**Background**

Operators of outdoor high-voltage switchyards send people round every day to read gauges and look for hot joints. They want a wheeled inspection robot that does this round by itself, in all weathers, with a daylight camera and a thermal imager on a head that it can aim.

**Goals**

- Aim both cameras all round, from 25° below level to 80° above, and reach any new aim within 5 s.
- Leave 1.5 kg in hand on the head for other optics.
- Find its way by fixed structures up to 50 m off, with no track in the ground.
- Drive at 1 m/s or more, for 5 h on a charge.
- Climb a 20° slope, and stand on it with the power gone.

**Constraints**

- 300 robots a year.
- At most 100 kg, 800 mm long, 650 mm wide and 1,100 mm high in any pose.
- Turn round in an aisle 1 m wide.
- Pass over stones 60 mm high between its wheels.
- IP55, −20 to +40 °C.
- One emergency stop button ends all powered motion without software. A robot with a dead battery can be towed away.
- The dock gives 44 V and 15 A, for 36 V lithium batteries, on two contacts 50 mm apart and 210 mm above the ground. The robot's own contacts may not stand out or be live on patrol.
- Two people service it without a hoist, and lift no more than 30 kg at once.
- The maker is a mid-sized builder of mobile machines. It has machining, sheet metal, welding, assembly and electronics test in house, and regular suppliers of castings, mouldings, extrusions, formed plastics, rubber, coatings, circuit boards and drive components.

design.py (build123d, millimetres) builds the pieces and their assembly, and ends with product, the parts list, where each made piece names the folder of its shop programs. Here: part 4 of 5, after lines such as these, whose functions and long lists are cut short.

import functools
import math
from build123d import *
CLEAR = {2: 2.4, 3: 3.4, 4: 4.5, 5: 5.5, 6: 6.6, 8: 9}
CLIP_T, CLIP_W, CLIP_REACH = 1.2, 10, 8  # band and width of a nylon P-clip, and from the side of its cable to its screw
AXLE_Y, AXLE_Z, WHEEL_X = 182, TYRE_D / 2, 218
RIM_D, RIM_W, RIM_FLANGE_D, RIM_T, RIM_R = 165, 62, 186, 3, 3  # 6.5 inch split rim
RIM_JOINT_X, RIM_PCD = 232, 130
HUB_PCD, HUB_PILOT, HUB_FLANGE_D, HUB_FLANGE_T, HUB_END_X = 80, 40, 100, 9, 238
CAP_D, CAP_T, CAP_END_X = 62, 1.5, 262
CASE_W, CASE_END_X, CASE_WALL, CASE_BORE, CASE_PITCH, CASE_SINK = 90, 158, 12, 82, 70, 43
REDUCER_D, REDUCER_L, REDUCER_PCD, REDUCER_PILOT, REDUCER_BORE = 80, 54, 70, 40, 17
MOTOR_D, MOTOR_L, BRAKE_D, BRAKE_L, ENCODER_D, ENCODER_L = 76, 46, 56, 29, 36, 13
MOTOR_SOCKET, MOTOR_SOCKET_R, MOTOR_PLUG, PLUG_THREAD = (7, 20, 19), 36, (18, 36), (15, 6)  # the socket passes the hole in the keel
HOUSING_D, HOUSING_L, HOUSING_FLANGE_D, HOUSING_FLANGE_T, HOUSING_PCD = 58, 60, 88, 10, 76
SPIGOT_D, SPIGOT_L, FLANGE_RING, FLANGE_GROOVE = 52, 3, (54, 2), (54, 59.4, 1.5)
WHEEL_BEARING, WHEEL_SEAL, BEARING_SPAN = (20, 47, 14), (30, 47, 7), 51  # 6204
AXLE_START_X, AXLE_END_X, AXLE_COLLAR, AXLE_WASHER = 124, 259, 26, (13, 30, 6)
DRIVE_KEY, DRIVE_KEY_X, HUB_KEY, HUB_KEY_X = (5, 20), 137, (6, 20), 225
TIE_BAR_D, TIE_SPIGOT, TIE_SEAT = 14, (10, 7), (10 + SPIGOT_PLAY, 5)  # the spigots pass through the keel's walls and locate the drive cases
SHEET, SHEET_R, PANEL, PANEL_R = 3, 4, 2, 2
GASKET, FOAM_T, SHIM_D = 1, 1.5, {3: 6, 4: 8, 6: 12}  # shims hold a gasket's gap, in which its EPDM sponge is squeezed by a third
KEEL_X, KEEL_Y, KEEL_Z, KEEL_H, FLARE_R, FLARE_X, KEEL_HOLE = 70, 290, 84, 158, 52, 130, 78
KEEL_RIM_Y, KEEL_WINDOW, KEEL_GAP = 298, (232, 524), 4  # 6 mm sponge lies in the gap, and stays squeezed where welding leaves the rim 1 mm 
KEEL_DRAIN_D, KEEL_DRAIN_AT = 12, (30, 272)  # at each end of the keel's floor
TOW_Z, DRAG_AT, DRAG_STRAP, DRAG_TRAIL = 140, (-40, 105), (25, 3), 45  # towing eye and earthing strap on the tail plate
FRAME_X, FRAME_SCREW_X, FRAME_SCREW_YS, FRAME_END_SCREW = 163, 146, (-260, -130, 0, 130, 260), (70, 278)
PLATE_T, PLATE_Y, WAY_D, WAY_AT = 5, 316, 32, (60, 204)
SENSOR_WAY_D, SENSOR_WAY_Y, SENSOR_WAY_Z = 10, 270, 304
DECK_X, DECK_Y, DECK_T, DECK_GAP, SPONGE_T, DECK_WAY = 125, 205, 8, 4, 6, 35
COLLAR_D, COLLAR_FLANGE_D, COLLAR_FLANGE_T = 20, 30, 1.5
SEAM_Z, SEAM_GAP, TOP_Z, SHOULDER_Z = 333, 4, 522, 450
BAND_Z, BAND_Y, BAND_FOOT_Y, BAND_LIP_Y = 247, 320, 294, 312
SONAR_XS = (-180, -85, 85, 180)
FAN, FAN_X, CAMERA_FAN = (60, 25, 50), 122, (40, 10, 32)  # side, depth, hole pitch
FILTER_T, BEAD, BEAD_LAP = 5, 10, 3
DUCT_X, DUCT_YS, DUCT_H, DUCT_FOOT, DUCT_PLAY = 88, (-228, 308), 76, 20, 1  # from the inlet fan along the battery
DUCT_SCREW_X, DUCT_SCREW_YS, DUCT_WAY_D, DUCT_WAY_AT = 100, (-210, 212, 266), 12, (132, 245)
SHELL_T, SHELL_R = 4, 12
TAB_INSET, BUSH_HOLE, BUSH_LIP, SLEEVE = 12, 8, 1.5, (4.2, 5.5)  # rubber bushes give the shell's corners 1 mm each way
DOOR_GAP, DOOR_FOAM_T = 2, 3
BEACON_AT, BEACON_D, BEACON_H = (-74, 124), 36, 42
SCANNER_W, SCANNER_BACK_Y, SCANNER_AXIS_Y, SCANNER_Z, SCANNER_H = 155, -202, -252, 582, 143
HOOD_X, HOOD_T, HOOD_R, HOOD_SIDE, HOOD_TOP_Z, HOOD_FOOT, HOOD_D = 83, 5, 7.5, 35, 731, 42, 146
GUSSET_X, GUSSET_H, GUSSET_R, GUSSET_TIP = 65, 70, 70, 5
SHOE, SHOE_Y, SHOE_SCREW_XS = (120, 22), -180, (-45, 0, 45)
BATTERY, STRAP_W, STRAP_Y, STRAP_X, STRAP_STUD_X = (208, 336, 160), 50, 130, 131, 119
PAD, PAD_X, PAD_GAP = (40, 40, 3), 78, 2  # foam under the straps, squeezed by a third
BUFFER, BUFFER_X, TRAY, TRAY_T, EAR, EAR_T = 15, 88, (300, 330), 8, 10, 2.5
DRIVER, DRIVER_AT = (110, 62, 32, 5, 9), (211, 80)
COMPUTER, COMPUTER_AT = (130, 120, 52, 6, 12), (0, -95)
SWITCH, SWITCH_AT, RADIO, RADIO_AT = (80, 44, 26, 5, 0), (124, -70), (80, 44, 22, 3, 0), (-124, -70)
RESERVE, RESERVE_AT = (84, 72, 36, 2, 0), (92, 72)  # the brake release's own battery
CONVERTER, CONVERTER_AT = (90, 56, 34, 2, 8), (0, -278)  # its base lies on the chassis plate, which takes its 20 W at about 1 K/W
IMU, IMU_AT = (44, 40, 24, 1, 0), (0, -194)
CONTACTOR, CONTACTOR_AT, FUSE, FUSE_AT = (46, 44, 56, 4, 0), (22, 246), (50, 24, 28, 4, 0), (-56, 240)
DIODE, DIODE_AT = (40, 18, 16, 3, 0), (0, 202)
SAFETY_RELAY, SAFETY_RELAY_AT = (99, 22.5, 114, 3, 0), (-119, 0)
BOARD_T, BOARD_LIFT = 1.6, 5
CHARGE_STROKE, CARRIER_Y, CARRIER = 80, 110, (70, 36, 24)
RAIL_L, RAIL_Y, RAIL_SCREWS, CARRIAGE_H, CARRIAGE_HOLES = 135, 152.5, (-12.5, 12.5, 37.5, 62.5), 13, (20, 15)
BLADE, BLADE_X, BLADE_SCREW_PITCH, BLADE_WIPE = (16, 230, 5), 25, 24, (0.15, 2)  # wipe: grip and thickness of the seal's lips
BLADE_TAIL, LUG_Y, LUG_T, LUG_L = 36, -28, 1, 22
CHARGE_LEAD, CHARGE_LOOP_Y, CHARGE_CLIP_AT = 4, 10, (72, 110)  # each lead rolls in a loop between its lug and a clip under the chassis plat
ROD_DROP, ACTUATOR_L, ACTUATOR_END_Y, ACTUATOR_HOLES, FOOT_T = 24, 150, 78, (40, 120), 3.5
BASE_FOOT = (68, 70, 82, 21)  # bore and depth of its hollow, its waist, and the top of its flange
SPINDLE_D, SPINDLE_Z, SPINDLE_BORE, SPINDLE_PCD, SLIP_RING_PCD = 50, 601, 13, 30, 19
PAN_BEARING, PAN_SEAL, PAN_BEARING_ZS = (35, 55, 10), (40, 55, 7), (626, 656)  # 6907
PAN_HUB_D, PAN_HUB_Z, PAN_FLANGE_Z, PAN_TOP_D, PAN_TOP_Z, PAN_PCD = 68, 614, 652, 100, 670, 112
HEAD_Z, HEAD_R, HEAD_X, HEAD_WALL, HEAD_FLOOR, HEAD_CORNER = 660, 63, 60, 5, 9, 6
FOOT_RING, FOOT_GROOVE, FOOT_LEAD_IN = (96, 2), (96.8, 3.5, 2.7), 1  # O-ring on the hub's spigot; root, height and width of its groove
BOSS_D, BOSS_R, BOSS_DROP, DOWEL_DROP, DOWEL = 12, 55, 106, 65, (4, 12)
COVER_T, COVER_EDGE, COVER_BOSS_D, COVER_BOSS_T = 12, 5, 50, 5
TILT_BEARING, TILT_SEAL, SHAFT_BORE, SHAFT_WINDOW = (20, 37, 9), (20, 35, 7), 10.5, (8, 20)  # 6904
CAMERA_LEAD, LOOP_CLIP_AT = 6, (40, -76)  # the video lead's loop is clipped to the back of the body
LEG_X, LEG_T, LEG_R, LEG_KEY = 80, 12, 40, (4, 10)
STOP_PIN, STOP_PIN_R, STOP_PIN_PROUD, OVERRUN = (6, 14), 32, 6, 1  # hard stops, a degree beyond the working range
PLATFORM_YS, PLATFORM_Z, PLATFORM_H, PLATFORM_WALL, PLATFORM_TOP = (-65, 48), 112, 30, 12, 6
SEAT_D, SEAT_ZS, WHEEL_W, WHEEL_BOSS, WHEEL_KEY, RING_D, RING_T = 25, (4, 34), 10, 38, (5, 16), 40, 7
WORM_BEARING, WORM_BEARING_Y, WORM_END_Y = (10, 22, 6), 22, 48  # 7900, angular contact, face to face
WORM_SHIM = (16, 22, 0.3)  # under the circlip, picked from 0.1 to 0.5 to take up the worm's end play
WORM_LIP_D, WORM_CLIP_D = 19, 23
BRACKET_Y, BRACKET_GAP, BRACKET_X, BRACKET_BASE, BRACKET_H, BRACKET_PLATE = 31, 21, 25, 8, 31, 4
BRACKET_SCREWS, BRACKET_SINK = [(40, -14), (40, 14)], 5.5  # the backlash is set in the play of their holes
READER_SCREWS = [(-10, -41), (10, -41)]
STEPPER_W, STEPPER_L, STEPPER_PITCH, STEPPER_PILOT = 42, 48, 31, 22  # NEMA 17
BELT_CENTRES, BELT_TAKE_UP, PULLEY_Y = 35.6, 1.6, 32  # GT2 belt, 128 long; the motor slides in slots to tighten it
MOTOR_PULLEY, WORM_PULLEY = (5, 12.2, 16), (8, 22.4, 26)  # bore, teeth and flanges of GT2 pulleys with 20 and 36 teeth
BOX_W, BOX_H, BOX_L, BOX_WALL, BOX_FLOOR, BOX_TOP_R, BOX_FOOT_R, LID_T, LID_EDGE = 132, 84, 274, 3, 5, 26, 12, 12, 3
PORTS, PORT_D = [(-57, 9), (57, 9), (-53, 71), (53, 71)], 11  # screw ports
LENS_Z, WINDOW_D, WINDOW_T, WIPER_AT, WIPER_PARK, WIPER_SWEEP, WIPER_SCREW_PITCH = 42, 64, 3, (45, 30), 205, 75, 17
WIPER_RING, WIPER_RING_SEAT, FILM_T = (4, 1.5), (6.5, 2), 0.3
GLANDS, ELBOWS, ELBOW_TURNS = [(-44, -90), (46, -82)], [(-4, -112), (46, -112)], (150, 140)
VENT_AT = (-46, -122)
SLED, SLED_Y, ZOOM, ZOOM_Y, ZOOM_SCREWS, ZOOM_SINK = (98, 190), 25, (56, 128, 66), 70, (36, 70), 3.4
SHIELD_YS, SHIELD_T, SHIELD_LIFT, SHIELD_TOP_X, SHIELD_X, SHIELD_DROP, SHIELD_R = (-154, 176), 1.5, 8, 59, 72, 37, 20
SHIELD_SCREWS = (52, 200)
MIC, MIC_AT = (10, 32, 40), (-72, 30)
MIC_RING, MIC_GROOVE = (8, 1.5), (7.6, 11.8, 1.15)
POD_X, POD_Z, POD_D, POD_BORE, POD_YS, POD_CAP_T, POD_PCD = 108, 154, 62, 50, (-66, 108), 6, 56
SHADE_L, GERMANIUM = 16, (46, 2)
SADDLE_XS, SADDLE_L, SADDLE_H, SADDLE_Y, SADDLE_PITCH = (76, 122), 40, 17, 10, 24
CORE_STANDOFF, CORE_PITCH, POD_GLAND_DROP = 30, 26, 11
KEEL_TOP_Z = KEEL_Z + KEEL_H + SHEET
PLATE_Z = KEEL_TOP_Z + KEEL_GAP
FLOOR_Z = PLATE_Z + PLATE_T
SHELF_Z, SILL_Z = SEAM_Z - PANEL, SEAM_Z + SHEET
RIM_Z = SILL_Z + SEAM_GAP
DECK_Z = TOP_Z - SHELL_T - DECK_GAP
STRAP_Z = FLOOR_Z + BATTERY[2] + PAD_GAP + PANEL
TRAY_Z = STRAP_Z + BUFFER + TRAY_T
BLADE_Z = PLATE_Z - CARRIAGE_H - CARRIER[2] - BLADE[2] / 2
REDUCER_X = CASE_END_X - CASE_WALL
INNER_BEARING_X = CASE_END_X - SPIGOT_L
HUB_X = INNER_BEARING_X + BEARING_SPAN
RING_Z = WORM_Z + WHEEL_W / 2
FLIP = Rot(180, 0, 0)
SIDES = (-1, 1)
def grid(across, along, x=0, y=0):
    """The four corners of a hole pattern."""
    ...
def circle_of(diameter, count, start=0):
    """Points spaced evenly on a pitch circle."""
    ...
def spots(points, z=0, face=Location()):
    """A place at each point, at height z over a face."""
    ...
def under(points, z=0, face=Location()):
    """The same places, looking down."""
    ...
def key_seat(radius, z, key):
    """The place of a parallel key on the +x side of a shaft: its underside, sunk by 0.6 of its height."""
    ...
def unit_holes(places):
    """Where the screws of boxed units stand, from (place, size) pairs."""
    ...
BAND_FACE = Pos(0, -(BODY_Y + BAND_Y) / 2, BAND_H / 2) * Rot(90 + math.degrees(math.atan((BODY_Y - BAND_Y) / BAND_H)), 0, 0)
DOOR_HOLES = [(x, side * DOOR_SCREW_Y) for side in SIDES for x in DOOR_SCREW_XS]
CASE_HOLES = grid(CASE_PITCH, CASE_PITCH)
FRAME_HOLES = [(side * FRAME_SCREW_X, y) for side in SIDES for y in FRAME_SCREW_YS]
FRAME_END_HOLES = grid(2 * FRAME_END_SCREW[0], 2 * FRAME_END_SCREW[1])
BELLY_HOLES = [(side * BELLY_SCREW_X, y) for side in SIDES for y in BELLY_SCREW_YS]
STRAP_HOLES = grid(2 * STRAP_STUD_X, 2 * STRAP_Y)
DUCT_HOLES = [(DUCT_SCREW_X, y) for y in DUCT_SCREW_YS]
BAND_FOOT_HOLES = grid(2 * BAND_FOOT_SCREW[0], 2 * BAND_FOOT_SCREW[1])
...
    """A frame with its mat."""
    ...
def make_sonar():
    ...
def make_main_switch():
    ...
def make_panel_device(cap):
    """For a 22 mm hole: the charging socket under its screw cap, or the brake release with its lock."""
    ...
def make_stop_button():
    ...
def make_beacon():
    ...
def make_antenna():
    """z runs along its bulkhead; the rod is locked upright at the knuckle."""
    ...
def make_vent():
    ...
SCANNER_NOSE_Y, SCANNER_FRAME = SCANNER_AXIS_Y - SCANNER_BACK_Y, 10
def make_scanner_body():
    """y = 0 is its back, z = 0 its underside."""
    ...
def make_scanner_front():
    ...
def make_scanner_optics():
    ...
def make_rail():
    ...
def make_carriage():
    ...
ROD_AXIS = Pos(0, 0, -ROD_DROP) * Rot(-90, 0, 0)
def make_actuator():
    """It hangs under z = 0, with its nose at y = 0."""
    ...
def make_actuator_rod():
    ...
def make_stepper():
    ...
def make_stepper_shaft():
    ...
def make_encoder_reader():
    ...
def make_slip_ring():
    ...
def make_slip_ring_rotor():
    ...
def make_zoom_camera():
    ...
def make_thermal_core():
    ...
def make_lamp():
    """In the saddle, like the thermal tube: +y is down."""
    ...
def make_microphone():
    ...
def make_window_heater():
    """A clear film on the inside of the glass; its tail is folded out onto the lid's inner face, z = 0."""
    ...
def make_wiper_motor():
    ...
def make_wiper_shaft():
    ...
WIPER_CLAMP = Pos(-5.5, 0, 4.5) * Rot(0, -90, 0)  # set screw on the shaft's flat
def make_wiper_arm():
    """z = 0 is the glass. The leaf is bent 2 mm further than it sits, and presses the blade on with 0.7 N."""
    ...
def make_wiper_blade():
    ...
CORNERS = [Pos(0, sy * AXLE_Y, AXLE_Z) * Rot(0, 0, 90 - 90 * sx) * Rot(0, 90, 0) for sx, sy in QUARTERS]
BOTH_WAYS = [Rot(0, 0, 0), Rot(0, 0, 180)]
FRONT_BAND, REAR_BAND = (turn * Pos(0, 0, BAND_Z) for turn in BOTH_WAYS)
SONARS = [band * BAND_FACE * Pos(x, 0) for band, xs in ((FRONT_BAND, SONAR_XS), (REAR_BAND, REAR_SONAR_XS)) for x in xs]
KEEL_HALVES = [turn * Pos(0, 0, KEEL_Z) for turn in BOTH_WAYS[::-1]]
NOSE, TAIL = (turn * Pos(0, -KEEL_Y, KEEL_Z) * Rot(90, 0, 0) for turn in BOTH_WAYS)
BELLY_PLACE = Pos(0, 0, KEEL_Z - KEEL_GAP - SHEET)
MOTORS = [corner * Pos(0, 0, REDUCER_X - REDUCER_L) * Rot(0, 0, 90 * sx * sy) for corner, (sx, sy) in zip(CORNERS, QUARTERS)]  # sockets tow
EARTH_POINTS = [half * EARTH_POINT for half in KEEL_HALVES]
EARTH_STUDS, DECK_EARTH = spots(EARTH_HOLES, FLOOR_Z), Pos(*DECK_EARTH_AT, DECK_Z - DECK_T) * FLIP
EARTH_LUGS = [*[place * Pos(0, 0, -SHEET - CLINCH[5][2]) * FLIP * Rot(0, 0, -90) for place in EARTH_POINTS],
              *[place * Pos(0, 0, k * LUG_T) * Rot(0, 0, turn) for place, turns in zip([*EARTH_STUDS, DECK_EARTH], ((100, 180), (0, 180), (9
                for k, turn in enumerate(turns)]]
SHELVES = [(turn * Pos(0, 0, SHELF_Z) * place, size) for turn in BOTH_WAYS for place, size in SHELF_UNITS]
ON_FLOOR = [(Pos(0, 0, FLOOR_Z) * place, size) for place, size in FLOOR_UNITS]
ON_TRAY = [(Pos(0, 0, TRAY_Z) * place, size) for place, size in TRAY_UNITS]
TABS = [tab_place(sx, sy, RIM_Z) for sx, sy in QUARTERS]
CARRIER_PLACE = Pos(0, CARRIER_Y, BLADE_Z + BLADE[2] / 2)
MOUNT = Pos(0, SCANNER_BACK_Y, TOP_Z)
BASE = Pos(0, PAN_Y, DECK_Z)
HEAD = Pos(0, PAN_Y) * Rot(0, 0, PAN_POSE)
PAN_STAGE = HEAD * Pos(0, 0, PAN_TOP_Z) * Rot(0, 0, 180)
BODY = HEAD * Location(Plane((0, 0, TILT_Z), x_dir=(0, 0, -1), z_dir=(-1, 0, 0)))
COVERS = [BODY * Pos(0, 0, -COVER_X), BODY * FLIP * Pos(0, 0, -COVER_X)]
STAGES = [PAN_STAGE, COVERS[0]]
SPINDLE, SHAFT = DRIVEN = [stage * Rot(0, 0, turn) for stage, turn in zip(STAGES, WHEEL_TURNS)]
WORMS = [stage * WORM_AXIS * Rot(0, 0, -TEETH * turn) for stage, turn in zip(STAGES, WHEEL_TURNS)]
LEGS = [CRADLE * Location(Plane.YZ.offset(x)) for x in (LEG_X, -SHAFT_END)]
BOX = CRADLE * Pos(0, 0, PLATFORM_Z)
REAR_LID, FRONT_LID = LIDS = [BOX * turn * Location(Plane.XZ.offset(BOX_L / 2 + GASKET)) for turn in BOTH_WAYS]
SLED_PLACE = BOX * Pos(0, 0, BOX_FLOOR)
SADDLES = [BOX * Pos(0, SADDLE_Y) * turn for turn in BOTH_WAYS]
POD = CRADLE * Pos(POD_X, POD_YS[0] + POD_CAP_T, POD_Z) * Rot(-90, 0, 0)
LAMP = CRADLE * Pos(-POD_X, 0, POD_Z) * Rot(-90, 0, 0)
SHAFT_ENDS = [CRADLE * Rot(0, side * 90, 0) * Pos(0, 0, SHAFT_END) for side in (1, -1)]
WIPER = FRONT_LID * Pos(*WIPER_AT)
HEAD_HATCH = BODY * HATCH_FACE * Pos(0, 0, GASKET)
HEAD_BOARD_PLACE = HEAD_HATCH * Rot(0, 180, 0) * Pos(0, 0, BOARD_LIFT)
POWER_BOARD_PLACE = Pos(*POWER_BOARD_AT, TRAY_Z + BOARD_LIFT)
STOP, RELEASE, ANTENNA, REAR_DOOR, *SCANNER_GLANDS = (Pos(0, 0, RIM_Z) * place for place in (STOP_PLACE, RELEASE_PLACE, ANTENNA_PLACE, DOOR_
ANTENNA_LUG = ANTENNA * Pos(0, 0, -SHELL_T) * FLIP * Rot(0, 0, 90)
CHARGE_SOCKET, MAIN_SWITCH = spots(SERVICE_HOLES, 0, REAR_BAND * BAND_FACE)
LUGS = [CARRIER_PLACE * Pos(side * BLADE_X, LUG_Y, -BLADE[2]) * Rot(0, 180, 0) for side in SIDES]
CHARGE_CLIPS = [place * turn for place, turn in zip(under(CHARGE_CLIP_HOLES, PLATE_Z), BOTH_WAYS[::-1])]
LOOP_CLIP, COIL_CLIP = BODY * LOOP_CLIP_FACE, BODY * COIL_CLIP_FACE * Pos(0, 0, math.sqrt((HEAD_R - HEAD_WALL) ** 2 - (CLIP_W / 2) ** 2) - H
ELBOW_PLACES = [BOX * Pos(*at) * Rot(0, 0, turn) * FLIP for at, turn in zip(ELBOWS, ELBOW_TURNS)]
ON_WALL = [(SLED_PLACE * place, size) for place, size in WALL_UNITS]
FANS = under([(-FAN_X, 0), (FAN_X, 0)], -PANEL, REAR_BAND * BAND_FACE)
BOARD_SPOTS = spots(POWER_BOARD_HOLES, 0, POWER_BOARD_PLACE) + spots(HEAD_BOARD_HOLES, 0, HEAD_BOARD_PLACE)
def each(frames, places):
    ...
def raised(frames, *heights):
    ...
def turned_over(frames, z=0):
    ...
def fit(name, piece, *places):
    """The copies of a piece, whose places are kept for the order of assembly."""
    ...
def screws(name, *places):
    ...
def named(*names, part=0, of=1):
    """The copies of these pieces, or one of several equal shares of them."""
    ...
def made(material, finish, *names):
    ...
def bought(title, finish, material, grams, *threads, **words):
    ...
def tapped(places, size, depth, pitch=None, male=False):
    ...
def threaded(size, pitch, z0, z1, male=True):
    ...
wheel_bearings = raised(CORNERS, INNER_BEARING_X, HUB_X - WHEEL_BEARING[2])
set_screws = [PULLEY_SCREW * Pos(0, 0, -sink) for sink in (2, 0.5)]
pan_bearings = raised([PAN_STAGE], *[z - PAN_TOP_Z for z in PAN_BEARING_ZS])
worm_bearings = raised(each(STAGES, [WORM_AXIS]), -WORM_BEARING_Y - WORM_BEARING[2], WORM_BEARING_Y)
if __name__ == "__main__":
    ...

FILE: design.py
    steppers, frame_holes = each(STAGES, [STEPPER_FACE]), FRAME_HOLES + FRAME_END_HOLES
    motor_pulleys, worm_pulleys = raised(steppers, PULLEY_Y - BRACKET_Y + BRACKET_PLATE), raised(WORMS, PULLEY_Y)
    skirt_holes, lip_holes = (each(BOTH_WAYS, spots(holes, SHELF_Z)) for holes in (SKIRT_HOLES, LIP_HOLES))
    beacon, lock_nut = Pos(*BEACON_AT, TOP_Z), make_nut(4, 7, 3.2, 1.8)
    gussets = [MOUNT * Pos(side * GUSSET_X - HOOD_T / 2, HOOD_T, HOOD_T) * Location(Plane.YZ) for side in SIDES]
    scanner = Pos(0, SCANNER_BACK_Y, SCANNER_Z)
    wing_ways = each(BOTH_WAYS, [Pos(FRAME_X - SHEET, s * SENSOR_WAY_Y, SENSOR_WAY_Z) * Rot(0, 90, 0) for s in SIDES])
    leg_pins = [LEGS[0] * Pos(0, STOP_PIN_R, -STOP_PIN_PROUD), LEGS[1] * Pos(0, STOP_PIN_R, LEG_T + STOP_PIN_PROUD) * FLIP]
    cover_pins = [pin for cover, side in zip(COVERS, (1, -1)) for pin in spots(stop_pins(side), -COVER_T - STOP_PIN_PROUD, cover)]
    rail, actuator = Pos(0, RAIL_Y, PLATE_Z) * Rot(0, 180, 0), Pos(0, ACTUATOR_END_Y, PLATE_Z)
    wiper_arm = WIPER * Pos(0, 0, LID_T) * Rot(0, 0, WIPER_PARK)
    assembly = Compound(children=[
        *fit("Keel half", make_keel_half(), *KEEL_HALVES),  # Keel half
        *fit("Nose plate", make_nose_plate(), NOSE),  # Nose plate
        *fit("Tail plate", make_tail_plate(), TAIL),  # Tail plate
        *fit("Keel rim", make_keel_rim(), Pos(0, 0, KEEL_TOP_Z - SHEET)),  # Keel rim
        *fit("Frame stud", make_ring(0, 6, 25), *spots(frame_holes, KEEL_TOP_Z - SHEET)),  # Frame stud
        *fit("Blade seal", make_blade_seal(), Pos(0, KEEL_Y + SHEET, BLADE_Z) * Rot(-90, 0, 0)),  # Blade seal
        *fit("Keel nut", make_clinch_nut(4), *spots(BELLY_HOLES, KEEL_Z + SHEET)),  # Keel nut
        *fit("Belly gasket", make_belly_gasket(), BELLY_PLACE * Pos(0, 0, SHEET)),  # Belly gasket
        *fit("Belly spacer", make_ring(4.3, SHIM_D[4], KEEL_GAP), *spots(BELLY_HOLES, SHEET, BELLY_PLACE)),  # Belly spacer
        *fit("Belly cover", make_belly_cover(), BELLY_PLACE),  # Belly cover
        *screws("Belly screw", *under(BELLY_HOLES, 0, BELLY_PLACE)),  # Belly screw
        *fit("Drain valve", make_drain_valve(), *each(KEEL_HALVES, [Pos(*KEEL_DRAIN_AT)]), BELLY_PLACE),  # Drain valve
        *fit("Towing eye", make_eye_bolt(), TAIL * TOW_POINT),  # Towing eye
        *fit("Towing nut", make_nut(8, 13, 6.8, 2.4), *turned_over([TAIL * TOW_POINT], -SHEET)),  # Towing nut
        *fit("Earth nut", make_clinch_nut(5), *turned_over([*EARTH_POINTS, TAIL * DRAG_POINT], -SHEET)),  # Earth nut
        *screws("Earth screw", *EARTH_POINTS, TAIL * DRAG_POINT * Pos(0, 0, DRAG_STRAP[1])),  # Earth screw
        *fit("Drag strap", make_drag_strap(), TAIL * DRAG_POINT),  # Drag strap
        *fit("Earth stud", make_ring(0, 5, 15), *raised(EARTH_STUDS, -PLATE_T)),  # Earth stud
        *fit("Earth lug", make_lug(5), *EARTH_LUGS),  # Earth lug
        *fit("Bond nut", make_nut(5, 8, 4.7, 1.5), *raised(EARTH_LUGS[:2], LUG_T), *raised(EARTH_STUDS, 2 * LUG_T)),  # Bond nut
        *screws("Bond screw", DECK_EARTH * Pos(0, 0, 2 * LUG_T)),  # Bond screw
        *fit("Tie bar", make_tie_bar(), *each(CORNERS[1::2], spots(CASE_HOLES, SHEET - KEEL_X - TIE_SPIGOT[1]))),  # Tie bar
        *fit("Drive case", make_drive_case(), *raised(CORNERS, KEEL_X)),  # Drive case
        *screws("Case screw", *each(CORNERS, spots(CASE_HOLES, CASE_END_X - CASE_SINK))),  # Case screw
        *fit("Reducer", make_reducer(), *raised(CORNERS, REDUCER_X)),  # Reducer
        *fit("Reducer output", make_reducer_output(), *raised(CORNERS, REDUCER_X)),  # Reducer output
        *fit("Wheel motor", make_wheel_motor(), *MOTORS),  # Wheel motor
        *fit("Motor plug", make_motor_plug(), *each(MOTORS, [MOTOR_MOUTH])),  # Motor plug
        *fit("Wheel brake", make_wheel_brake(), *raised(CORNERS, REDUCER_X - REDUCER_L - MOTOR_L)),  # Wheel brake
        *fit("Wheel encoder", make_wheel_encoder(), *raised(CORNERS, REDUCER_X - REDUCER_L - MOTOR_L - BRAKE_L)),  # Wheel encoder
        *screws("Reducer screw", *each(CORNERS, spots(circle_of(REDUCER_PCD, 4, 45), CASE_END_X - 6))),  # Reducer screw
        *fit("Bearing housing", make_bearing_housing(), *raised(CORNERS, CASE_END_X)),  # Bearing housing
        *fit("Flange ring", make_o_ring(*FLANGE_RING), *raised(CORNERS, CASE_END_X + 0.75)),  # Flange ring
        *screws("Flange screw", *each(CORNERS, spots(circle_of(HOUSING_PCD, 4), CASE_END_X + HOUSING_FLANGE_T))),  # Flange screw
        *fit("Wheel bearing inner ring", make_inner_ring(*WHEEL_BEARING), *wheel_bearings),  # Wheel bearing inner ring
        *fit("Wheel bearing outer ring", make_outer_ring(*WHEEL_BEARING), *wheel_bearings),  # Wheel bearing outer ring
        *fit("Wheel seal", make_shaft_seal(*WHEEL_SEAL), *turned_over(CORNERS, HUB_X + 4 + WHEEL_SEAL[2])),  # Wheel seal
        *fit("Axle", make_axle(), *raised(CORNERS, INNER_BEARING_X)),  # Axle
        *fit("Drive key", make_key(*DRIVE_KEY), *each(CORNERS, [key_seat(REDUCER_BORE / 2, DRIVE_KEY_X, DRIVE_KEY)])),  # Drive key
        *fit("Hub key", make_key(*HUB_KEY), *each(CORNERS, [key_seat(WHEEL_BEARING[0] / 2, HUB_KEY_X, HUB_KEY)])),  # Hub key
        *fit("Wheel hub", make_wheel_hub(), *raised(CORNERS, HUB_X)),  # Wheel hub
        *fit("Axle washer", make_ring(*AXLE_WASHER), *raised(CORNERS, HUB_END_X)),  # Axle washer
        *fit("Axle nut", make_nut(12, 18, 10.8, 3.6), *raised(CORNERS, HUB_END_X + AXLE_WASHER[2])),  # Axle nut
        *fit("Inner rim", make_inner_rim(), *turned_over(CORNERS, RIM_JOINT_X)),  # Inner rim
        *fit("Outer rim", make_outer_rim(), *raised(CORNERS, RIM_JOINT_X)),  # Outer rim
        *fit("Tyre", make_tyre(), *raised(CORNERS, WHEEL_X)),  # Tyre
        *fit("Valve", make_valve(), *each(turned_over(CORNERS, RIM_JOINT_X), [VALVE_PLACE])),  # Valve
        *screws("Rim bolt", *each(CORNERS, spots(circle_of(RIM_PCD, 4, 45), RIM_JOINT_X + RIM_T))),  # Rim bolt
        *fit("Rim nut", make_nut(6, 10, 5.2, 1.8), *each(CORNERS, under(circle_of(RIM_PCD, 4, 45), RIM_JOINT_X - RIM_T))),  # Rim nut
        *fit("Wheel cap", make_wheel_cap(), *turned_over(CORNERS, CAP_END_X)),  # Wheel cap
        *screws("Wheel bolt", *each(CORNERS, spots(circle_of(HUB_PCD, 4), RIM_JOINT_X + RIM_T + CAP_T))),  # Wheel bolt

        *fit("Lid gasket", make_lid_gasket(), Pos(0, 0, KEEL_TOP_Z)),  # Lid gasket
        *fit("Keel shim", make_ring(6.4, SHIM_D[6], KEEL_GAP), *spots(frame_holes, KEEL_TOP_Z)),  # Keel shim
        *fit("Chassis plate", make_chassis_plate(), Pos(0, 0, PLATE_Z)),  # Chassis plate
        *fit("Way grommet", make_grommet(WAY_D, 27, 36, PLATE_T), *spots(WAYS, PLATE_Z)),  # Way grommet
        *fit("Post", make_post(), *spots(POST_HOLES, FLOOR_Z)),  # Post
        *screws("Post screw", *under(POST_HOLES, PLATE_Z)),  # Post screw
        *fit("Rail", make_rail(), rail),  # Rail
        *fit("Carriage", make_carriage(), rail * Pos(0, CARRIER_Y - RAIL_Y)),  # Carriage
        *screws("Rail screw", *under(RAIL_HOLES + ACTUATOR_FEET, PLATE_Z - FOOT_T)),  # Rail screw
        *fit("Actuator", make_actuator(), actuator),  # Actuator
        *fit("Actuator rod", make_actuator_rod(), actuator * ROD_AXIS),  # Actuator rod
        *fit("Contact carrier", make_contact_carrier(), CARRIER_PLACE),  # Contact carrier
        *screws("Carrier screw", *under(grid(*CARRIAGE_HOLES), 11, CARRIER_PLACE)),  # Carrier screw
        *screws("Rod screw", CARRIER_PLACE * ROD_FACE),  # Rod screw
        *fit("Contact blade", make_contact_blade(), *spots([(-BLADE_X, 0), (BLADE_X, 0)], -BLADE[2], CARRIER_PLACE)),  # Contact blade
        *screws("Blade screw", *under(BLADE_HOLES, -BLADE[2], CARRIER_PLACE)),  # Blade screw
        *fit("Blade lug", make_lug(4), *LUGS),  # Blade lug
        *screws("Lug screw", *raised(LUGS, LUG_T)),  # Lug screw
        *fit("Blade nut", lock_nut, *turned_over(LUGS, -BLADE[2])),  # Blade nut
        *fit("Clip stud", make_ring(0, 4, 15), *raised(CHARGE_CLIPS, -PLATE_T)),  # Clip stud
        *fit("Charge clip", make_clip(CHARGE_LEAD), *CHARGE_CLIPS),  # Charge clip
        *fit("Clip nut", lock_nut, *raised([*CHARGE_CLIPS, COIL_CLIP], 2 * CLIP_T)),  # Clip nut

        *fit("Wing", make_wing(), *raised(BOTH_WAYS, FLOOR_Z)),  # Wing
        *fit("Shelf nut", make_clinch_nut(5), *turned_over(lip_holes, -SHEET)),  # Shelf nut
        *fit("Skirt stud", make_ring(0, 5, 15), *raised(skirt_holes, -SHEET)),  # Skirt stud
        *fit("Driver nut", make_clinch_nut(4), *turned_over(unit_holes(SHELVES), -SHEET)),  # Driver nut
        *fit("Tab nut", make_clinch_nut(4), *turned_over(TABS, -TAB_INSET - SHEET)),  # Tab nut
        *fit("Wing grommet", make_grommet(SENSOR_WAY_D, 3, 12, SHEET), *wing_ways),  # Wing grommet
        *fit("Frame nut", make_flange_nut(), *spots(FRAME_HOLES, FLOOR_Z + SHEET), *spots(FRAME_END_HOLES, FLOOR_Z), *spots(STRAP_HOLES, FLOOR_Z + PANEL)),  # Frame nut
        *fit("Front band", make_front_band(), FRONT_BAND),  # Front band
        *fit("Rear band", make_rear_band(), REAR_BAND),  # Rear band
        *fit("Band nut", make_clinch_nut(5), *under(BAND_FOOT_HOLES, BAND_Z)),  # Band nut
        *screws("Band screw", *spots(BAND_FOOT_HOLES, FLOOR_Z + SHEET)),  # Band screw
        *fit("Skirt", make_skirt(), *raised(BOTH_WAYS, SEAM_Z)),  # Skirt
        *fit("Sill", make_sill(), Pos(0, 0, SEAM_Z)),  # Sill
        *screws("Shelf screw", *raised(lip_holes, PANEL + SHEET)),  # Shelf screw
        *fit("Skirt nut", make_nut(5, 8, 4.7, 1.5), *raised(skirt_holes, PANEL + SHEET)),  # Skirt nut
        *fit("Wall bead", make_wall_bead(), FRONT_BAND),  # Wall bead
        *fit("Corner bead", make_corner_bead(), *each(raised(BOTH_WAYS, SHELF_Z + PANEL / 2), [Location(), FLIP])),  # Corner bead
        *fit("Ultrasonic sensor", make_sonar(), *SONARS),  # Ultrasonic sensor
        *fit("Sensor nut", make_nut(22, 27, 5), *turned_over(SONARS, -PANEL)),  # Sensor nut
        *fit("Main switch", make_main_switch(), MAIN_SWITCH),  # Main switch
        *fit("Switch nut", make_nut(22, 27, 5), MAIN_SWITCH),  # Switch nut
        *fit("Charging socket", make_panel_device((26, 16)), CHARGE_SOCKET),  # Charging socket
        *fit("Service nut", make_nut(22, 27, 5), *turned_over([CHARGE_SOCKET], -PANEL)),  # Service nut
        *fit("Fan filter", make_fan_filter(), *FANS),  # Fan filter
        *fit("Fan", make_fan(*FAN, CLEAR[4]), *raised(FANS, FILTER_T)),  # Fan
        *fit("Fan nut", lock_nut, *each(FANS, spots(grid(FAN[2], FAN[2]), FILTER_T + FAN[1]))),  # Fan nut
        *screws("Fan screw", *spots(FAN_HOLES, 0, REAR_BAND * BAND_FACE)),  # Fan screw
        *fit("Air duct", make_air_duct(), Pos(0, 0, FLOOR_Z)),  # Air duct
        *fit("Duct grommet", make_grommet(DUCT_WAY_D, 8, 15, PANEL), Pos(*DUCT_WAY_AT, FLOOR_Z + DUCT_H - PANEL)),  # Duct grommet

        *fit("Battery", make_battery(), Pos(0, 0, FLOOR_Z)),  # Battery
        *fit("Battery strap", make_battery_strap(), *spots([(0, -STRAP_Y), (0, STRAP_Y)], FLOOR_Z)),  # Battery strap
        *fit("Strap stud", make_ring(0, 6, 15), *spots(STRAP_HOLES, PLATE_Z)),  # Strap stud
        *fit("Battery pad", make_pad(), *spots(grid(2 * PAD_X, 2 * STRAP_Y), STRAP_Z - PANEL)),  # Battery pad
        *fit("Buffer stud", make_ring(0, 4, 6), *spots(BUFFER_HOLES, STRAP_Z - PANEL)),  # Buffer stud
        *fit("Buffer", make_buffer(), *spots(BUFFER_HOLES, STRAP_Z)),  # Buffer
        *fit("Equipment plate", make_equipment_plate(), Pos(0, 0, TRAY_Z - TRAY_T)),  # Equipment plate
        *screws("Tray screw", *spots(BUFFER_HOLES, TRAY_Z)),  # Tray screw
        *fit("Servo driver", make_unit(DRIVER), *[place for place, _ in SHELVES]),  # Servo driver
        *fit("Inertial unit", make_unit(IMU), ON_FLOOR[0][0]),  # Inertial unit
        *fit("Contactor", make_unit(CONTACTOR), ON_FLOOR[1][0]),  # Contactor
        *fit("Fuse block", make_unit(FUSE), ON_FLOOR[2][0]),  # Fuse block
        *fit("Charging diode", make_unit(DIODE), ON_FLOOR[3][0]),  # Charging diode
        *fit("Converter", make_unit(CONVERTER), ON_FLOOR[4][0]),  # Converter
        *fit("Safety relay", make_unit(SAFETY_RELAY), ON_FLOOR[5][0]),  # Safety relay
        *fit("Computer", make_unit(COMPUTER), ON_TRAY[0][0]),  # Computer
        *fit("Ethernet switch", make_unit(SWITCH), ON_TRAY[1][0]),  # Ethernet switch
        *fit("Radio", make_unit(RADIO), ON_TRAY[2][0]),  # Radio
        *fit("Release battery", make_unit(RESERVE), ON_TRAY[3][0]),  # Release battery
        *screws("Unit screw", *raised(unit_holes([*SHELVES, *ON_FLOOR]), EAR_T), *spots(DUCT_HOLES, FLOOR_Z + PANEL)),  # Unit screw
        *screws("Equipment screw", *raised(unit_holes(ON_TRAY), EAR_T)),  # Equipment screw
        *fit("Power board", make_power_board(), POWER_BOARD_PLACE),  # Power board
        *fit("Head board", make_head_board(), HEAD_BOARD_PLACE),  # Head board
        *fit("Board spacer", make_ring(3.2, 6, BOARD_LIFT), *raised(BOARD_SPOTS, -BOARD_LIFT)),  # Board spacer
        *screws("Power board screw", *raised(BOARD_SPOTS[:-4], BOARD_T)),  # Power board screw
        *fit("Board stud", make_ring(0, 3, 15), *raised(BOARD_SPOTS[-4:], -BOARD_LIFT - SHEET)),  # Board stud
        *fit("Board nut", make_nut(3, 5.5, 2.4, 1.6), *raised(BOARD_SPOTS[-4:], BOARD_T)),  # Board nut

        *fit("Shell seal", make_shell_seal(), Pos(0, 0, SILL_Z)),  # Shell seal
        *fit("Shell", make_shell(), Pos(0, 0, RIM_Z)),  # Shell

        *fit("Shell bush", make_shell_bush(), *TABS),  # Shell bush
        *fit("Bush sleeve", make_ring(*SLEEVE, TAB_INSET + BUSH_LIP), *raised(TABS, -TAB_INSET)),  # Bush sleeve
        *screws("Shell screw", *raised(TABS, BUSH_LIP)),  # Shell screw
        *fit("Door insert", make_insert(), *spots(DOOR_HOLES, 0, REAR_DOOR)),  # Door insert
        *fit("Door gasket", make_door_gasket(), REAR_DOOR),  # Door gasket
        *fit("Door shim", make_ring(4.1, SHIM_D[4], DOOR_GAP), *spots(DOOR_HOLES, 0, REAR_DOOR)),  # Door shim
        *fit("Rear door", make_rear_door(), REAR_DOOR * Pos(0, 0, DOOR_GAP)),  # Rear door
        *screws("Door screw", *spots(DOOR_HOLES, DOOR_GAP + PANEL, REAR_DOOR)),  # Door screw
        *fit("Deck", make_deck(), Pos(0, 0, DECK_Z - DECK_T)),  # Deck
        *fit("Base gasket", make_base_gasket(), BASE),  # Base gasket
        *fit("Shoe gasket", make_shoe_gasket(), Pos(0, SHOE_Y, DECK_Z)),  # Shoe gasket
        *fit("Collar gasket", make_collar_gasket(), *spots(POST_HOLES, DECK_Z)),  # Collar gasket
        *fit("Deck collar", make_deck_collar(), *spots(POST_HOLES, DECK_Z)),  # Deck collar
        *screws("Deck screw", *spots(POST_HOLES, TOP_Z + COLLAR_FLANGE_T)),  # Deck screw
        *fit("Antenna", make_antenna(), ANTENNA),  # Antenna
        *fit("Antenna lug", make_lug(16), ANTENNA_LUG),  # Antenna lug
        *fit("Antenna nut", make_nut(16, 20, 4), *turned_over([ANTENNA], -SHELL_T - LUG_T)),  # Antenna nut
        *fit("Scanner gland", make_gland(25), *turned_over(SCANNER_GLANDS, -SHELL_T)),  # Scanner gland
        *fit("Gland nut", make_nut(25, 30, 5), *SCANNER_GLANDS),  # Gland nut
        *fit("Status lamp", make_beacon(), beacon),  # Status lamp
        *fit("Stop button", make_stop_button(), STOP),  # Stop button
        *fit("Brake release", make_panel_device((20, 10)), RELEASE),  # Brake release
        *fit("Panel nut", make_nut(22, 27, 5), *turned_over([beacon, STOP, RELEASE], -SHELL_T)),  # Panel nut
        *fit("Scanner shoe", make_scanner_shoe(), Pos(0, SHOE_Y, DECK_Z)),  # Scanner shoe
        *fit("Scanner hood", make_scanner_hood(), MOUNT),  # Scanner hood
        *fit("Hood gusset", make_hood_gusset(), *gussets),  # Hood gusset
        *fit("Scanner pedestal", make_scanner_pedestal(), MOUNT),  # Scanner pedestal
        *screws("Shoe screw", *spots(SHOE_HOLES, TOP_Z + HOOD_T)),  # Shoe screw
        *fit("Scanner body", make_scanner_body(), scanner),  # Scanner body
        *fit("Scanner front", make_scanner_front(), scanner),  # Scanner front
        *fit("Scanner optics", make_scanner_optics(), scanner * Pos(0, SCANNER_NOSE_Y)),  # Scanner optics
        *screws("Scanner screw", *under(SCANNER_HOLES, -HOOD_T, MOUNT * Location(Plane.XZ))),  # Scanner screw

        *fit("Head base", make_head_base(), BASE),  # Head base
        *screws("Base screw", *under(BASE_HOLES, -DECK_T, BASE)),  # Base screw
        *fit("Pan spindle", make_pan_spindle(), SPINDLE),  # Pan spindle
        *screws("Spindle screw", *under(circle_of(SPINDLE_PCD, 4), BASE_FOOT[1] + 6.5, BASE)),  # Spindle screw
        *fit("Pan bearing inner ring", make_inner_ring(*PAN_BEARING), *pan_bearings),  # Pan bearing inner ring
        *fit("Pan bearing outer ring", make_outer_ring(*PAN_BEARING), *pan_bearings),  # Pan bearing outer ring
        *fit("Bearing spacer", make_bearing_spacer(), *raised(pan_bearings[:1], PAN_BEARING[2])),  # Bearing spacer
        *fit("Spindle spacer", make_spindle_spacer(), *raised(pan_bearings[:1], PAN_BEARING[2])),  # Spindle spacer
        *fit("Hub circlip", make_circlip(58, -4.5, 2), *raised(pan_bearings[:1], -2)),  # Hub circlip
        *fit("Spindle circlip", make_circlip(33, 3.9, 1.5), *raised(pan_bearings[1:], PAN_BEARING[2])),  # Spindle circlip
        *fit("Pan seal", make_shaft_seal(*PAN_SEAL), PAN_STAGE * Pos(0, 0, PAN_HUB_Z + 1 - PAN_TOP_Z)),  # Pan seal
        *fit("Pan hub", make_pan_hub(), PAN_STAGE),  # Pan hub
        *fit("Foot ring", make_o_ring(*FOOT_RING), HEAD * Pos(0, 0, HEAD_Z + FOOT_GROOVE[1] + FOOT_GROOVE[2] / 2)),  # Foot ring
        *screws("Hub screw", *under(HUB_SCREWS, PAN_FLANGE_Z + 4.5 - PAN_TOP_Z, PAN_STAGE)),  # Hub screw
        *fit("Slip ring", make_slip_ring(), SPINDLE * Pos(0, 0, SEAT_ZS[1])),  # Slip ring
        *fit("Slip ring rotor", make_slip_ring_rotor(), PAN_STAGE * Pos(0, 0, SEAT_ZS[1])),  # Slip ring rotor
        *screws("Slip ring screw", *spots(circle_of(SLIP_RING_PCD, 3, 60), SEAT_ZS[1] + 2, SPINDLE)),  # Slip ring screw
        *fit("Slip ring fork", make_slip_ring_fork(), PAN_STAGE),  # Slip ring fork
        *fit("Worm wheel", make_worm_wheel(), *DRIVEN),  # Worm wheel
        *fit("Wheel key", make_key(*WHEEL_KEY), *each(DRIVEN, [WHEEL_KEY_SEAT])),  # Wheel key
        *fit("Encoder ring", make_ring(SEAT_D, RING_D, RING_T), *raised(DRIVEN, RING_Z)),  # Encoder ring
        *fit("Wheel circlip", make_circlip(23.9, 3, 1.2), *raised(DRIVEN, RING_Z + RING_T)),  # Wheel circlip
        *fit("Encoder reader", make_encoder_reader(), *STAGES),  # Encoder reader
        *screws("Reader screw", *spots(READER_SCREWS, RING_Z + RING_T + 1, PAN_STAGE), *spots(READER_SCREWS, RING_Z + RING_T, COVERS[0])),  # Reader screw
        *fit("Worm bracket", make_worm_bracket(), *STAGES),  # Worm bracket
        *screws("Pan bracket screw", *under(BRACKET_SCREWS, PAN_FLANGE_Z - PAN_TOP_Z, PAN_STAGE)),  # Pan bracket screw
        *screws("Tilt bracket screw", *under(BRACKET_SCREWS, BRACKET_SINK - COVER_T, COVERS[0])),  # Tilt bracket screw
        *fit("Worm", make_worm(), *WORMS),  # Worm
        *fit("Worm bearing inner ring", make_inner_ring(*WORM_BEARING), *worm_bearings),  # Worm bearing inner ring
        *fit("Worm bearing outer ring", make_outer_ring(*WORM_BEARING), *worm_bearings),  # Worm bearing outer ring
        *fit("Worm shim", make_ring(*WORM_SHIM), *raised(worm_bearings[1::2], WORM_BEARING[2])),  # Worm shim
        *fit("Worm circlip", make_circlip(WORM_CLIP_D, -2.5, 1), *raised(worm_bearings[1::2], WORM_BEARING[2] + WORM_SHIM[2])),  # Worm circlip
        *fit("Stepper", make_stepper(), *steppers),  # Stepper
        *fit("Stepper shaft", make_stepper_shaft(), *steppers),  # Stepper shaft
        *screws("Stepper screw", *each(steppers, spots(grid(STEPPER_PITCH, STEPPER_PITCH), BRACKET_PLATE))),  # Stepper screw
        *fit("Motor pulley", make_pulley(*MOTOR_PULLEY), *motor_pulleys),  # Motor pulley
        *fit("Worm pulley", make_pulley(*WORM_PULLEY), *worm_pulleys),  # Worm pulley
        *fit("Set screw", make_set_screw(4, 4), *each(motor_pulleys, set_screws[:1]), *each(worm_pulleys, set_screws[1:])),  # Set screw
        *fit("Belt", make_belt(), *each(STAGES, [WORM_AXIS * Pos(0, 0, PULLEY_Y + 11.5)])),  # Belt

        *fit("Head body", make_head_body(), BODY),  # Head body
        *fit("Hatch gasket", make_hatch_gasket(), BODY * HATCH_FACE),  # Hatch gasket
        *fit("Hatch shim", make_ring(3.1, SHIM_D[3], GASKET), *spots(HATCH_HOLES, -GASKET, HEAD_HATCH)),  # Hatch shim
        *fit("Head hatch", make_head_hatch(), HEAD_HATCH),  # Head hatch
        *screws("Hatch screw", *spots(HATCH_HOLES, SHEET, HEAD_HATCH)),  # Hatch screw
        *fit("Cover gasket", make_cover_gasket(), *COVERS),  # Cover gasket
        *fit("Cover shim", make_ring(4.1, SHIM_D[4], GASKET), *each(COVERS, spots(COVER_HOLES))),  # Cover shim
        *fit("Drive cover", make_drive_cover(), COVERS[0]),  # Drive cover
        *fit("Idle cover", make_idle_cover(), COVERS[1]),  # Idle cover
        *fit("Dowel", make_ring(0, *DOWEL), *each(COVERS, spots(DOWEL_HOLES, GASKET + 8 - DOWEL[1]))),  # Dowel
        *screws("Cover screw", *each(COVERS, under(COVER_HOLES, 5 - COVER_T))),  # Cover screw
        *fit("Tilt bearing inner ring", make_inner_ring(*TILT_BEARING), *turned_over(COVERS)),  # Tilt bearing inner ring
        *fit("Tilt bearing outer ring", make_outer_ring(*TILT_BEARING), *turned_over(COVERS)),  # Tilt bearing outer ring
        *fit("Tilt seal", make_shaft_seal(*TILT_SEAL), *raised(COVERS, -COVER_T - COVER_BOSS_T)),  # Tilt seal
        *fit("Tilt shaft", make_tilt_shaft(), SHAFT),  # Tilt shaft
        *fit("Shaft grommet", make_shaft_grommet(), *each([SHAFT], SHAFT_WINDOWS)),  # Shaft grommet
        *fit("Lead clip", make_clip(CAMERA_LEAD), LOOP_CLIP, COIL_CLIP),  # Lead clip
        *screws("Loop clip screw", LOOP_CLIP * Pos(0, 0, 2 * CLIP_T)),  # Loop clip screw
        *screws("Coil clip screw", BODY * COIL_CLIP_FACE),  # Coil clip screw
        *fit("Leg key", make_key(*LEG_KEY), *each([SHAFT], LEG_KEY_SEATS)),  # Leg key
        *fit("Cradle leg", make_cradle_leg(), *LEGS),  # Cradle leg
        *screws("Clamp screw", *each(LEGS, [CLAMP_FACE])),  # Clamp screw
        *fit("Stop pin", make_ring(0, *STOP_PIN), *leg_pins, *cover_pins),  # Stop pin
        *fit("Platform", make_platform(), BOX),  # Platform
        *screws("Leg screw", *spots(LEG_HOLES, LEG_T, LEGS[0]), *under(LEG_HOLES, 0, LEGS[1])),  # Leg screw
        *screws("Seat screw", *each([BOX], SEAT_HOLES)),  # Seat screw

        *fit("Camera box", make_camera_box(), BOX),  # Camera box
        *fit("Gland", make_gland(12), *under(GLANDS, 0, BOX), POD * Pos(0, POD_GLAND_DROP, -POD_CAP_T) * FLIP, *SHAFT_ENDS),  # Gland
        *fit("Elbow gland", make_elbow_gland(), *ELBOW_PLACES),  # Elbow gland
        *fit("Vent", make_vent(), *under([VENT_AT], 0, BOX)),  # Vent
        *fit("Camera sled", make_camera_sled(), SLED_PLACE),  # Camera sled
        *fit("Sled nut", make_clinch_nut(5), *spots(CAMERA_HOLES, SHEET, SLED_PLACE)),  # Sled nut
        *screws("Camera screw", *under(CAMERA_HOLES, -PLATFORM_TOP, BOX)),  # Camera screw
        *fit("Zoom camera", make_zoom_camera(), SLED_PLACE * Pos(0, ZOOM_Y, SHEET)),  # Zoom camera
        *screws("Zoom screw", *under(ZOOM_HOLES, 0, SLED_PLACE)),  # Zoom screw
        *fit("Terminal block", make_unit(TERMINALS), ON_WALL[0][0]),  # Terminal block
        *fit("Camera switch", make_unit(CAMERA_SWITCH), ON_WALL[1][0]),  # Camera switch
        *fit("Terminal stud", make_ring(0, 4, 10), *raised(unit_holes(ON_WALL), -SHEET)),  # Terminal stud
        *fit("Terminal nut", make_nut(4, 7, 3.2), *raised(unit_holes(ON_WALL), EAR_T)),  # Terminal nut
        *fit("Fan standoff", make_ring(3, *STANDOFF), *under(CAMERA_FAN_HOLES, 0, SLED_PLACE * SLED_WALL)),  # Fan standoff
        *fit("Camera fan", make_fan(*CAMERA_FAN, CLEAR[3]), SLED_PLACE * CAMERA_FAN_FACE),  # Camera fan
        *screws("Camera fan screw", *spots(CAMERA_FAN_HOLES, CAMERA_FAN[1], SLED_PLACE * CAMERA_FAN_FACE)),  # Camera fan screw
        *fit("Box gasket", make_box_gasket(), *raised(LIDS, -GASKET)),  # Box gasket
        *fit("Lid shim", make_ring(4.1, SHIM_D[4], GASKET), *each(LIDS, spots(PORTS, -GASKET))),  # Lid shim
        *fit("Rear lid", make_rear_lid(), REAR_LID),  # Rear lid
        *fit("Front lid", make_front_lid(), FRONT_LID),  # Front lid
        *screws("Lid screw", *each(LIDS, spots(PORTS, LID_T - 5))),  # Lid screw
        *fit("Window", make_ring(0, WINDOW_D, WINDOW_T), FRONT_LID * Pos(0, LENS_Z, LID_T - WINDOW_T)),  # Window
        *fit("Window heater", make_window_heater(), FRONT_LID * Pos(0, LENS_Z)),  # Window heater
        *fit("Wiper ring", make_o_ring(*WIPER_RING), WIPER * Pos(0, 0, WIPER_RING_SEAT[1] / 2)),  # Wiper ring
        *fit("Wiper motor", make_wiper_motor(), WIPER),  # Wiper motor
        *fit("Wiper shaft", make_wiper_shaft(), wiper_arm * Pos(0, 0, -LID_T - 9.9) * Rot(0, 0, 180)),  # Wiper shaft
        *fit("Wiper arm", make_wiper_arm(), wiper_arm),  # Wiper arm
        *fit("Wiper blade", make_wiper_blade(), wiper_arm),  # Wiper blade
        *fit("Arm screw", make_set_screw(3, 4), wiper_arm * WIPER_CLAMP),  # Arm screw
        *screws("Wiper screw", *spots(WIPER_HOLES, LID_T, FRONT_LID)),  # Wiper screw
        *fit("Microphone", make_microphone(), BOX * MIC_FACE),  # Microphone
        *fit("Microphone ring", make_o_ring(*MIC_RING), BOX * MIC_FACE * Pos(0, 0, MIC_GROOVE[2] / 2)),  # Microphone ring
        *screws("Microphone screw", *spots(MIC_HOLES, MIC[0], BOX * MIC_FACE)),  # Microphone screw
        *fit("Shield spacer", make_ring(4.3, 8, SHIELD_LIFT), *spots(grid(*SHIELD_SCREWS), BOX_H, BOX)),  # Shield spacer
        *fit("Sunshield", make_sunshield(), BOX * Pos(0, 0, BOX_H + SHIELD_LIFT)),  # Sunshield
        *screws("Shield screw", *spots(grid(*SHIELD_SCREWS), BOX_H + SHIELD_LIFT + SHIELD_T, BOX)),  # Shield screw
        *fit("Saddle", make_saddle(), *SADDLES),  # Saddle
        *screws("Saddle screw", *each(SADDLES, spots(SADDLE_FEET, SADDLE_H - 8))),  # Saddle screw
        *screws("Pod screw", *under(POD_FEET, 0, SADDLES[0])),  # Pod screw
        *screws("Lamp screw", *under(POD_FEET, 0, SADDLES[1])),  # Lamp screw
        *fit("Lamp", make_lamp(), LAMP),  # Lamp
        *fit("Thermal tube", make_thermal_tube(), POD),  # Thermal tube
        *fit("Germanium window", make_ring(0, *GERMANIUM), POD * Pos(0, 0, POD_L - SHADE_L - GERMANIUM[1])),  # Germanium window
        *fit("Thermal cap", make_thermal_cap(), POD),  # Thermal cap
        *fit("Cap ring", make_o_ring(46.8, 2), POD * Pos(0, 0, 3.85)),  # Cap ring
        *screws("Cap screw", *under(POD_CAP_HOLES, -POD_CAP_T, POD)),  # Cap screw
        *fit("Core spacer", make_ring(3.2, 6, CORE_STANDOFF), *spots(CORE_HOLES, 8, POD)),  # Core spacer
        *fit("Thermal core", make_thermal_core(), POD * Pos(0, 0, 8 + CORE_STANDOFF)),  # Thermal core
        *screws("Core screw", *under(CORE_HOLES, -POD_CAP_T, POD)),  # Core screw
    ])

    WHITE, GREY, BLACK, BARE = "#e6e6e0 paint", "#d5d5c8 paint", "#1c1c1c paint", "aluminium"
    SHEET_ALLOY, BAR_ALLOY, STEEL, RUBBER = "aluminium 5052-H32", "aluminium 6061-T6", "steel", "black rubber"
    GEAR_MOTOR = "servo gear motor 36 V 200 W with planetary reducer 40:1, spring brake of 0.5 N m at 24 V 6 W, and 2500-line encoder, IP65"
    SCANNER, STEPPER = "outdoor laser scanner 190 deg 80 m, 24 V 22 W and 55 W for its defroster, IP67", "stepper motor NEMA 17, 48 long, 24 V 1.7 A, 0.55 N m"
    RAIL, ACTUATOR = "miniature profile rail and carriage 12, 135 long", "linear actuator 24 V 8 W, 80 stroke, 90 N, self-locking, with limit switches"
    SLIP_RING = "capsule slip ring 12.5, 18 ways of 2 A, for 24 V and Ethernet"
    WIPER_MOTOR = "planetary gear motor 25 mm, 24 V 3 W, 0.4 N m, with absolute angle sensor on its output"
    WIPER_ARM = "sprung wiper arm with a 52 mm blade, 0.7 N"
    unit_screws, board_spacers, pins, frame_nuts = named("Unit screw"), named("Board spacer"), named("Stop pin"), named("Frame nut")
    sonars, sonar_nuts, earth_lugs, ahead = named("Ultrasonic sensor"), named("Sensor nut"), named("Earth lug"), len(SONAR_XS)
    product = {
        "name": "Substation inspection robot",
        "yearly": 300,
        "pieces": {
            **made(SHEET_ALLOY, WHITE, "Keel half", "Nose plate", "Tail plate", "Skirt", "Front band", "Rear band", "Scanner hood", "Scanner pedestal",
                   "Sill", "Rear door", "Keel rim", "Belly cover", "Hood gusset"),
            **made(SHEET_ALLOY, BARE, "Chassis plate", "Battery strap", "Camera sled", "Air duct"),
            **made(SHEET_ALLOY, BLACK, "Wing", "Inner rim", "Outer rim", "Wheel cap"),
            **made(SHEET_ALLOY, GREY, "Sunshield", "Head hatch"),
            **made("ASA", WHITE, "Shell"),
            **made(BAR_ALLOY, BARE, "Post", "Deck", "Scanner shoe", "Bearing spacer", "Spindle spacer", "Worm bracket"),
            **made(BAR_ALLOY, WHITE, "Tie bar", "Drive case", "Deck collar"),
            **made(BAR_ALLOY, BLACK, "Bearing housing"),
            **made(BAR_ALLOY, GREY, "Head base", "Pan hub", "Drive cover", "Idle cover", "Cradle leg", "Platform", "Rear lid", "Front lid", "Saddle",
                   "Thermal tube", "Thermal cap"),
            **made("aluminium 6063-T6", GREY, "Head body", "Camera box"),
            **made("stainless steel 420", "stainless steel", "Axle"),
            **made("stainless steel 303", "stainless steel", "Pan spindle", "Tilt shaft"),
            **made("alloy steel 42CrMo4", STEEL, "Worm"),
            **made("stainless steel 304", "stainless steel", "Wheel hub", "Slip ring fork"),
            **made("copper", "copper", "Contact blade"),
            **made("phenolic laminate", "brown plastic", "Equipment plate", "Contact carrier"),
            **made("rubber EPDM", RUBBER, "Blade seal"),
            **made("foam", RUBBER, "Lid gasket", "Base gasket", "Shoe gasket", "Collar gasket", "Cover gasket", "Box gasket", "Hatch gasket", "Door gasket",
                   "Belly gasket"),
            **made("FR4", "green", "Power board", "Head board"),

            **{name: {"bought": f"{kind} M{size}x{length}", "finish": "stainless steel"} for name, (kind, size, length) in SCREWS.items()},
            **{name: {"bought": f"{SCREWS[name][0]} M{SCREWS[name][1]}x{SCREWS[name][2]}", "material": "stainless steel 304", "finish": "black stainless steel"}
               for name in ("Wheel bolt", "Rim bolt", "Earth screw")},  # A2-70, waxed against galling
            **{f"{name} nut": {"bought": f"CLINCH M{size}"}
               for name, size in (("Keel", 4), ("Earth", 5), ("Shelf", 5), ("Band", 5), ("Sled", 5), ("Driver", 4), ("Tab", 4))},
            "Buffer stud": {"bought": "STUD M4x6"}, "Terminal stud": {"bought": "STUD M4x10"}, "Terminal nut": {"bought": "ISO4032 M4"},
            **{f"{name} stud": {"bought": f"STUD {size}"}
               for name, size in (("Frame", "M6x25"), ("Strap", "M6x15"), ("Skirt", "M5x15"), ("Earth", "M5x15"), ("Clip", "M4x15"))},
            **{f"{name} nut": {"bought": f"ISO10511 M{size}"} for name, size in (("Towing", 8), ("Skirt", 5), ("Bond", 5), ("Clip", 4))},
            "Frame nut": bought("serrated flange nut M6, class 8, zinc plated, DIN 6923", "zinc steel", STEEL, 3.8, threaded(6, 1, 0, 6, False)),
            "Towing eye": bought("eye bolt DIN580 M8, 140 kg, stainless A2", "stainless steel", "stainless steel 304", 47, threaded(8, 1.25, -13, 0)),
            "Set screw": {"bought": "ISO4026 M4x4"}, "Arm screw": {"bought": "ISO4026 M3x4"}, "Dowel": {"bought": "ISO2338 4x12"},
            "Axle nut": {"bought": "ISO10511 M12", "finish": "zinc steel"}, "Rim nut": {"bought": "ISO10511 M6", "finish": "stainless steel"},
            "Blade nut": {"bought": "ISO10511 M4"}, "Foot ring": {"bought": "ORING 96x2"},
            "Board stud": {"bought": "STUD M3x15"}, "Board nut": {"bought": "ISO10511 M3"}, "Fan standoff": {"bought": "STANDOFF M3x12"},
            "Stop pin": {"bought": "ISO2338 6x14", "finish": "stainless steel"}, "Door insert": {"bought": "INSERT M4x4"},
            "Gland": {"bought": "GLAND M12", "finish": "dark grey plastic"}, "Flange ring": {"bought": "ORING 54x2"}, "Cap ring": {"bought": "ORING 46.8x2"},
            "Scanner gland": bought("cable gland M25 x 1.5, long thread, with a split insert for a plugged lead of 4 to 5 mm, IP66", "dark grey plastic", "PA6", 18,
                                    threaded(25, 1.5, -15, 0)),
            "Wiper ring": {"bought": "ORING 4x1.5"}, "Microphone ring": {"bought": "ORING 8x1.5"}, "Fan nut": {"bought": "ISO10511 M4"},
            "Elbow gland": bought("swept elbow cable gland M12 x 1.5 with counter nut, for 3 to 6.5 mm, IP66", "light grey plastic", "PA6", 9, threaded(12, 1.5, -8, 0)),
            **{f"{name} clip": bought(f"nylon P-clip {size} mm, 10 wide, M4, black", "black plastic", "PA6", 0.6, flexible=True)
               for name, size in (("Charge", CHARGE_LEAD), ("Lead", CAMERA_LEAD))},
            "Gland nut": bought("lock nut M25 x 1.5", "dark grey plastic", "PA6", 2, threaded(25, 1.5, 0, 5, False)),
            **{f"{name} shim": bought(f"shim ring DIN 988 {size} x {SHIM_D[size]} x {GASKET}", "stainless steel", "stainless steel 304", grams)
               for name, size, grams in (("Cover", 4, 0.3), ("Lid", 4, 0.3), ("Hatch", 3, 0.2))},
            "Keel shim": bought("spacer sleeve 6.4 x 12 x 4", BARE, BARE, 0.9), "Belly spacer": bought("spacer sleeve 4.3 x 8 x 4", BARE, BARE, 0.4),
            "Door shim": bought("shim ring DIN 988 4 x 8 x 2", "stainless steel", "stainless steel 304", 0.6),
            "Worm shim": bought("shim ring DIN 988 16 x 22 x 0.3", STEEL, STEEL, 0.4),
            **{f"{name} bead": bought("bead of silicone seam sealant", RUBBER, "silicone", grams) for name, grams in (("Wall", 80), ("Corner", 4))},
            "Battery pad": bought("self-adhesive foam pad 40 x 40 x 3", RUBBER, "foam", 1),
            "Shell seal": bought("self-adhesive EPDM sponge strip 8 x 6, 2.3 m", RUBBER, "foam", 18),
            "Shell bush": bought("stepped rubber bush for an 8 hole, 13.5 long", RUBBER, "rubber EPDM", 1),
            "Bush sleeve": bought("spacer sleeve 4.2 x 5.5 x 13.5", "stainless steel", "stainless steel 304", 1),
            "Blade lug": bought("ring terminal M4 for 4 mm2", "tin", "copper", 2), "Earth lug": bought("ring terminal M5 for 4 mm2", "tin", "copper", 2),
            "Antenna lug": bought("ring terminal M16 for 4 mm2", "tin", "copper", 3),
            "Drag strap": bought("vehicle earthing strap 25 x 3 of conductive rubber, with wire core and eyelet", RUBBER, "rubber EPDM", 16),
            "Drain valve": bought("one-way rubber drain valve for a 12 hole", RUBBER, "rubber EPDM", 1),
            "Worm wheel": bought("throated worm wheel, module 1, 60 teeth, CuSn12, bored 25 with keyway", "bronze", "phosphor bronze", 260),
            **{f"Wheel bearing {ring} ring": {"bought": "BEARING 6204"} for ring in ("inner", "outer")},
            **{f"Worm bearing {ring} ring": bought("angular contact ball bearing 7900, 25 deg, 10 x 22 x 6", STEEL, STEEL, grams)
               for ring, grams in (("inner", 3), ("outer", 6))},
            **{f"Pan bearing {ring} ring": bought("ball bearing 6907-2RS 35 x 55 x 10", STEEL, STEEL, grams) for ring, grams in (("inner", 25), ("outer", 50))},
            **{f"Tilt bearing {ring} ring": bought("ball bearing 6904-2RS 20 x 37 x 9", STEEL, STEEL, grams) for ring, grams in (("inner", 12), ("outer", 25))},
            **{f"{name} seal": bought(f"radial shaft seal {d} x {outside} x {w} NBR", RUBBER, "rubber NBR", grams)
               for name, (d, outside, w), grams in (("Wheel", WHEEL_SEAL, 14), ("Pan", PAN_SEAL, 15), ("Tilt", TILT_SEAL, 9))},
            **{f"{name} circlip": bought(title, "blackened steel", "spring steel", grams, flexible=True) for name, title, grams in (
                ("Hub", "internal circlip DIN 472 55 x 2", 9), ("Spindle", "external circlip DIN 471 35 x 1.5", 4),
                ("Wheel", "external circlip DIN 471 25 x 1.2", 2), ("Worm", "internal circlip DIN 472 22 x 1", 1))},
            **{f"{name} key": bought(f"parallel key DIN 6885 A {w} x {w} x {length}", metal, metal, round(w * w * length * 0.0075, 1))
               for name, (w, length), metal in (("Drive", DRIVE_KEY, STEEL), ("Hub", HUB_KEY, "stainless steel"), ("Wheel", WHEEL_KEY, STEEL),
                                                ("Leg", LEG_KEY, "stainless steel"))},
            "Axle washer": bought("heavy washer DIN 7349 M12", "zinc steel", STEEL, 27),
            **{f"{name} nut": bought("panel nut M22 x 1.5", "dark grey plastic", "PA6", 2, threaded(22, 1.5, 0, 5, False))
               for name in ("Sensor", "Switch", "Panel", "Service")},
            "Antenna nut": bought("panel nut M16 x 1", "nickel", "brass", 5, threaded(16, 1, 0, 4, False)),
            "Board spacer": bought("spacer sleeve 3.2 x 6 x 5", "white plastic", "PA6", 0.1),
            "Shield spacer": bought("spacer sleeve 4.3 x 8 x 8", BARE, BARE, 0.8), "Core spacer": bought("spacer sleeve 3.2 x 6 x 30", BARE, BARE, 1.6),
            "Way grommet": bought("rubber grommet for a 32 hole", RUBBER, "rubber EPDM", 4),
            "Wing grommet": bought("rubber grommet for a 10 hole and a 3 mm cable", RUBBER, "rubber EPDM", 1),
            "Duct grommet": bought("rubber grommet for a 12 hole", RUBBER, "rubber EPDM", 1),
            "Shaft grommet": bought("split oval rubber grommet for an 8 x 20 slot", RUBBER, "rubber EPDM", 1),
            "Buffer": bought("rubber buffer 15 x 15, M4 inside at both ends", RUBBER, "rubber NR", 7, *tapped([Pos(0, 0, BUFFER), FLIP], 4, 5)),
            "Vent": bought("pressure vent M8, IP67", "black plastic", "PA6", 2, threaded(8, 1.25, -7, 0)),
            "Tyre": bought("pneumatic tyre 90/65-6.5 with inner tube", RUBBER, "rubber NR", 1500),  # run at 1 bar
            "Valve": bought("bent valve stem of the inner tube", RUBBER, "rubber NR", 8),
            "Motor pulley": bought("timing pulley GT2, 20 teeth, 6 mm belt, bore 5", BARE, BARE, 6, *tapped([PULLEY_SCREW], 4, 5.5)),
            "Worm pulley": bought("timing pulley GT2, 36 teeth, 6 mm belt, bore 8", BARE, BARE, 11, *tapped([PULLEY_SCREW], 4, 4)),
            "Belt": bought("timing belt GT2, 6 wide, 128 long", RUBBER, "rubber CR", 1),

            "Reducer": bought(GEAR_MOTOR, BARE, STEEL, 1150, *tapped(spots(circle_of(REDUCER_PCD, 4, 45)), 5, 10)),
            "Reducer output": bought(GEAR_MOTOR, STEEL, STEEL, 150),

            "Wheel motor": bought(GEAR_MOTOR, "black paint", STEEL, 1050, *tapped([MOTOR_MOUTH], *PLUG_THREAD, pitch=1)),
            "Wheel brake": bought(GEAR_MOTOR, STEEL, STEEL, 400), "Wheel encoder": bought(GEAR_MOTOR, "black plastic", "PA6", 50),
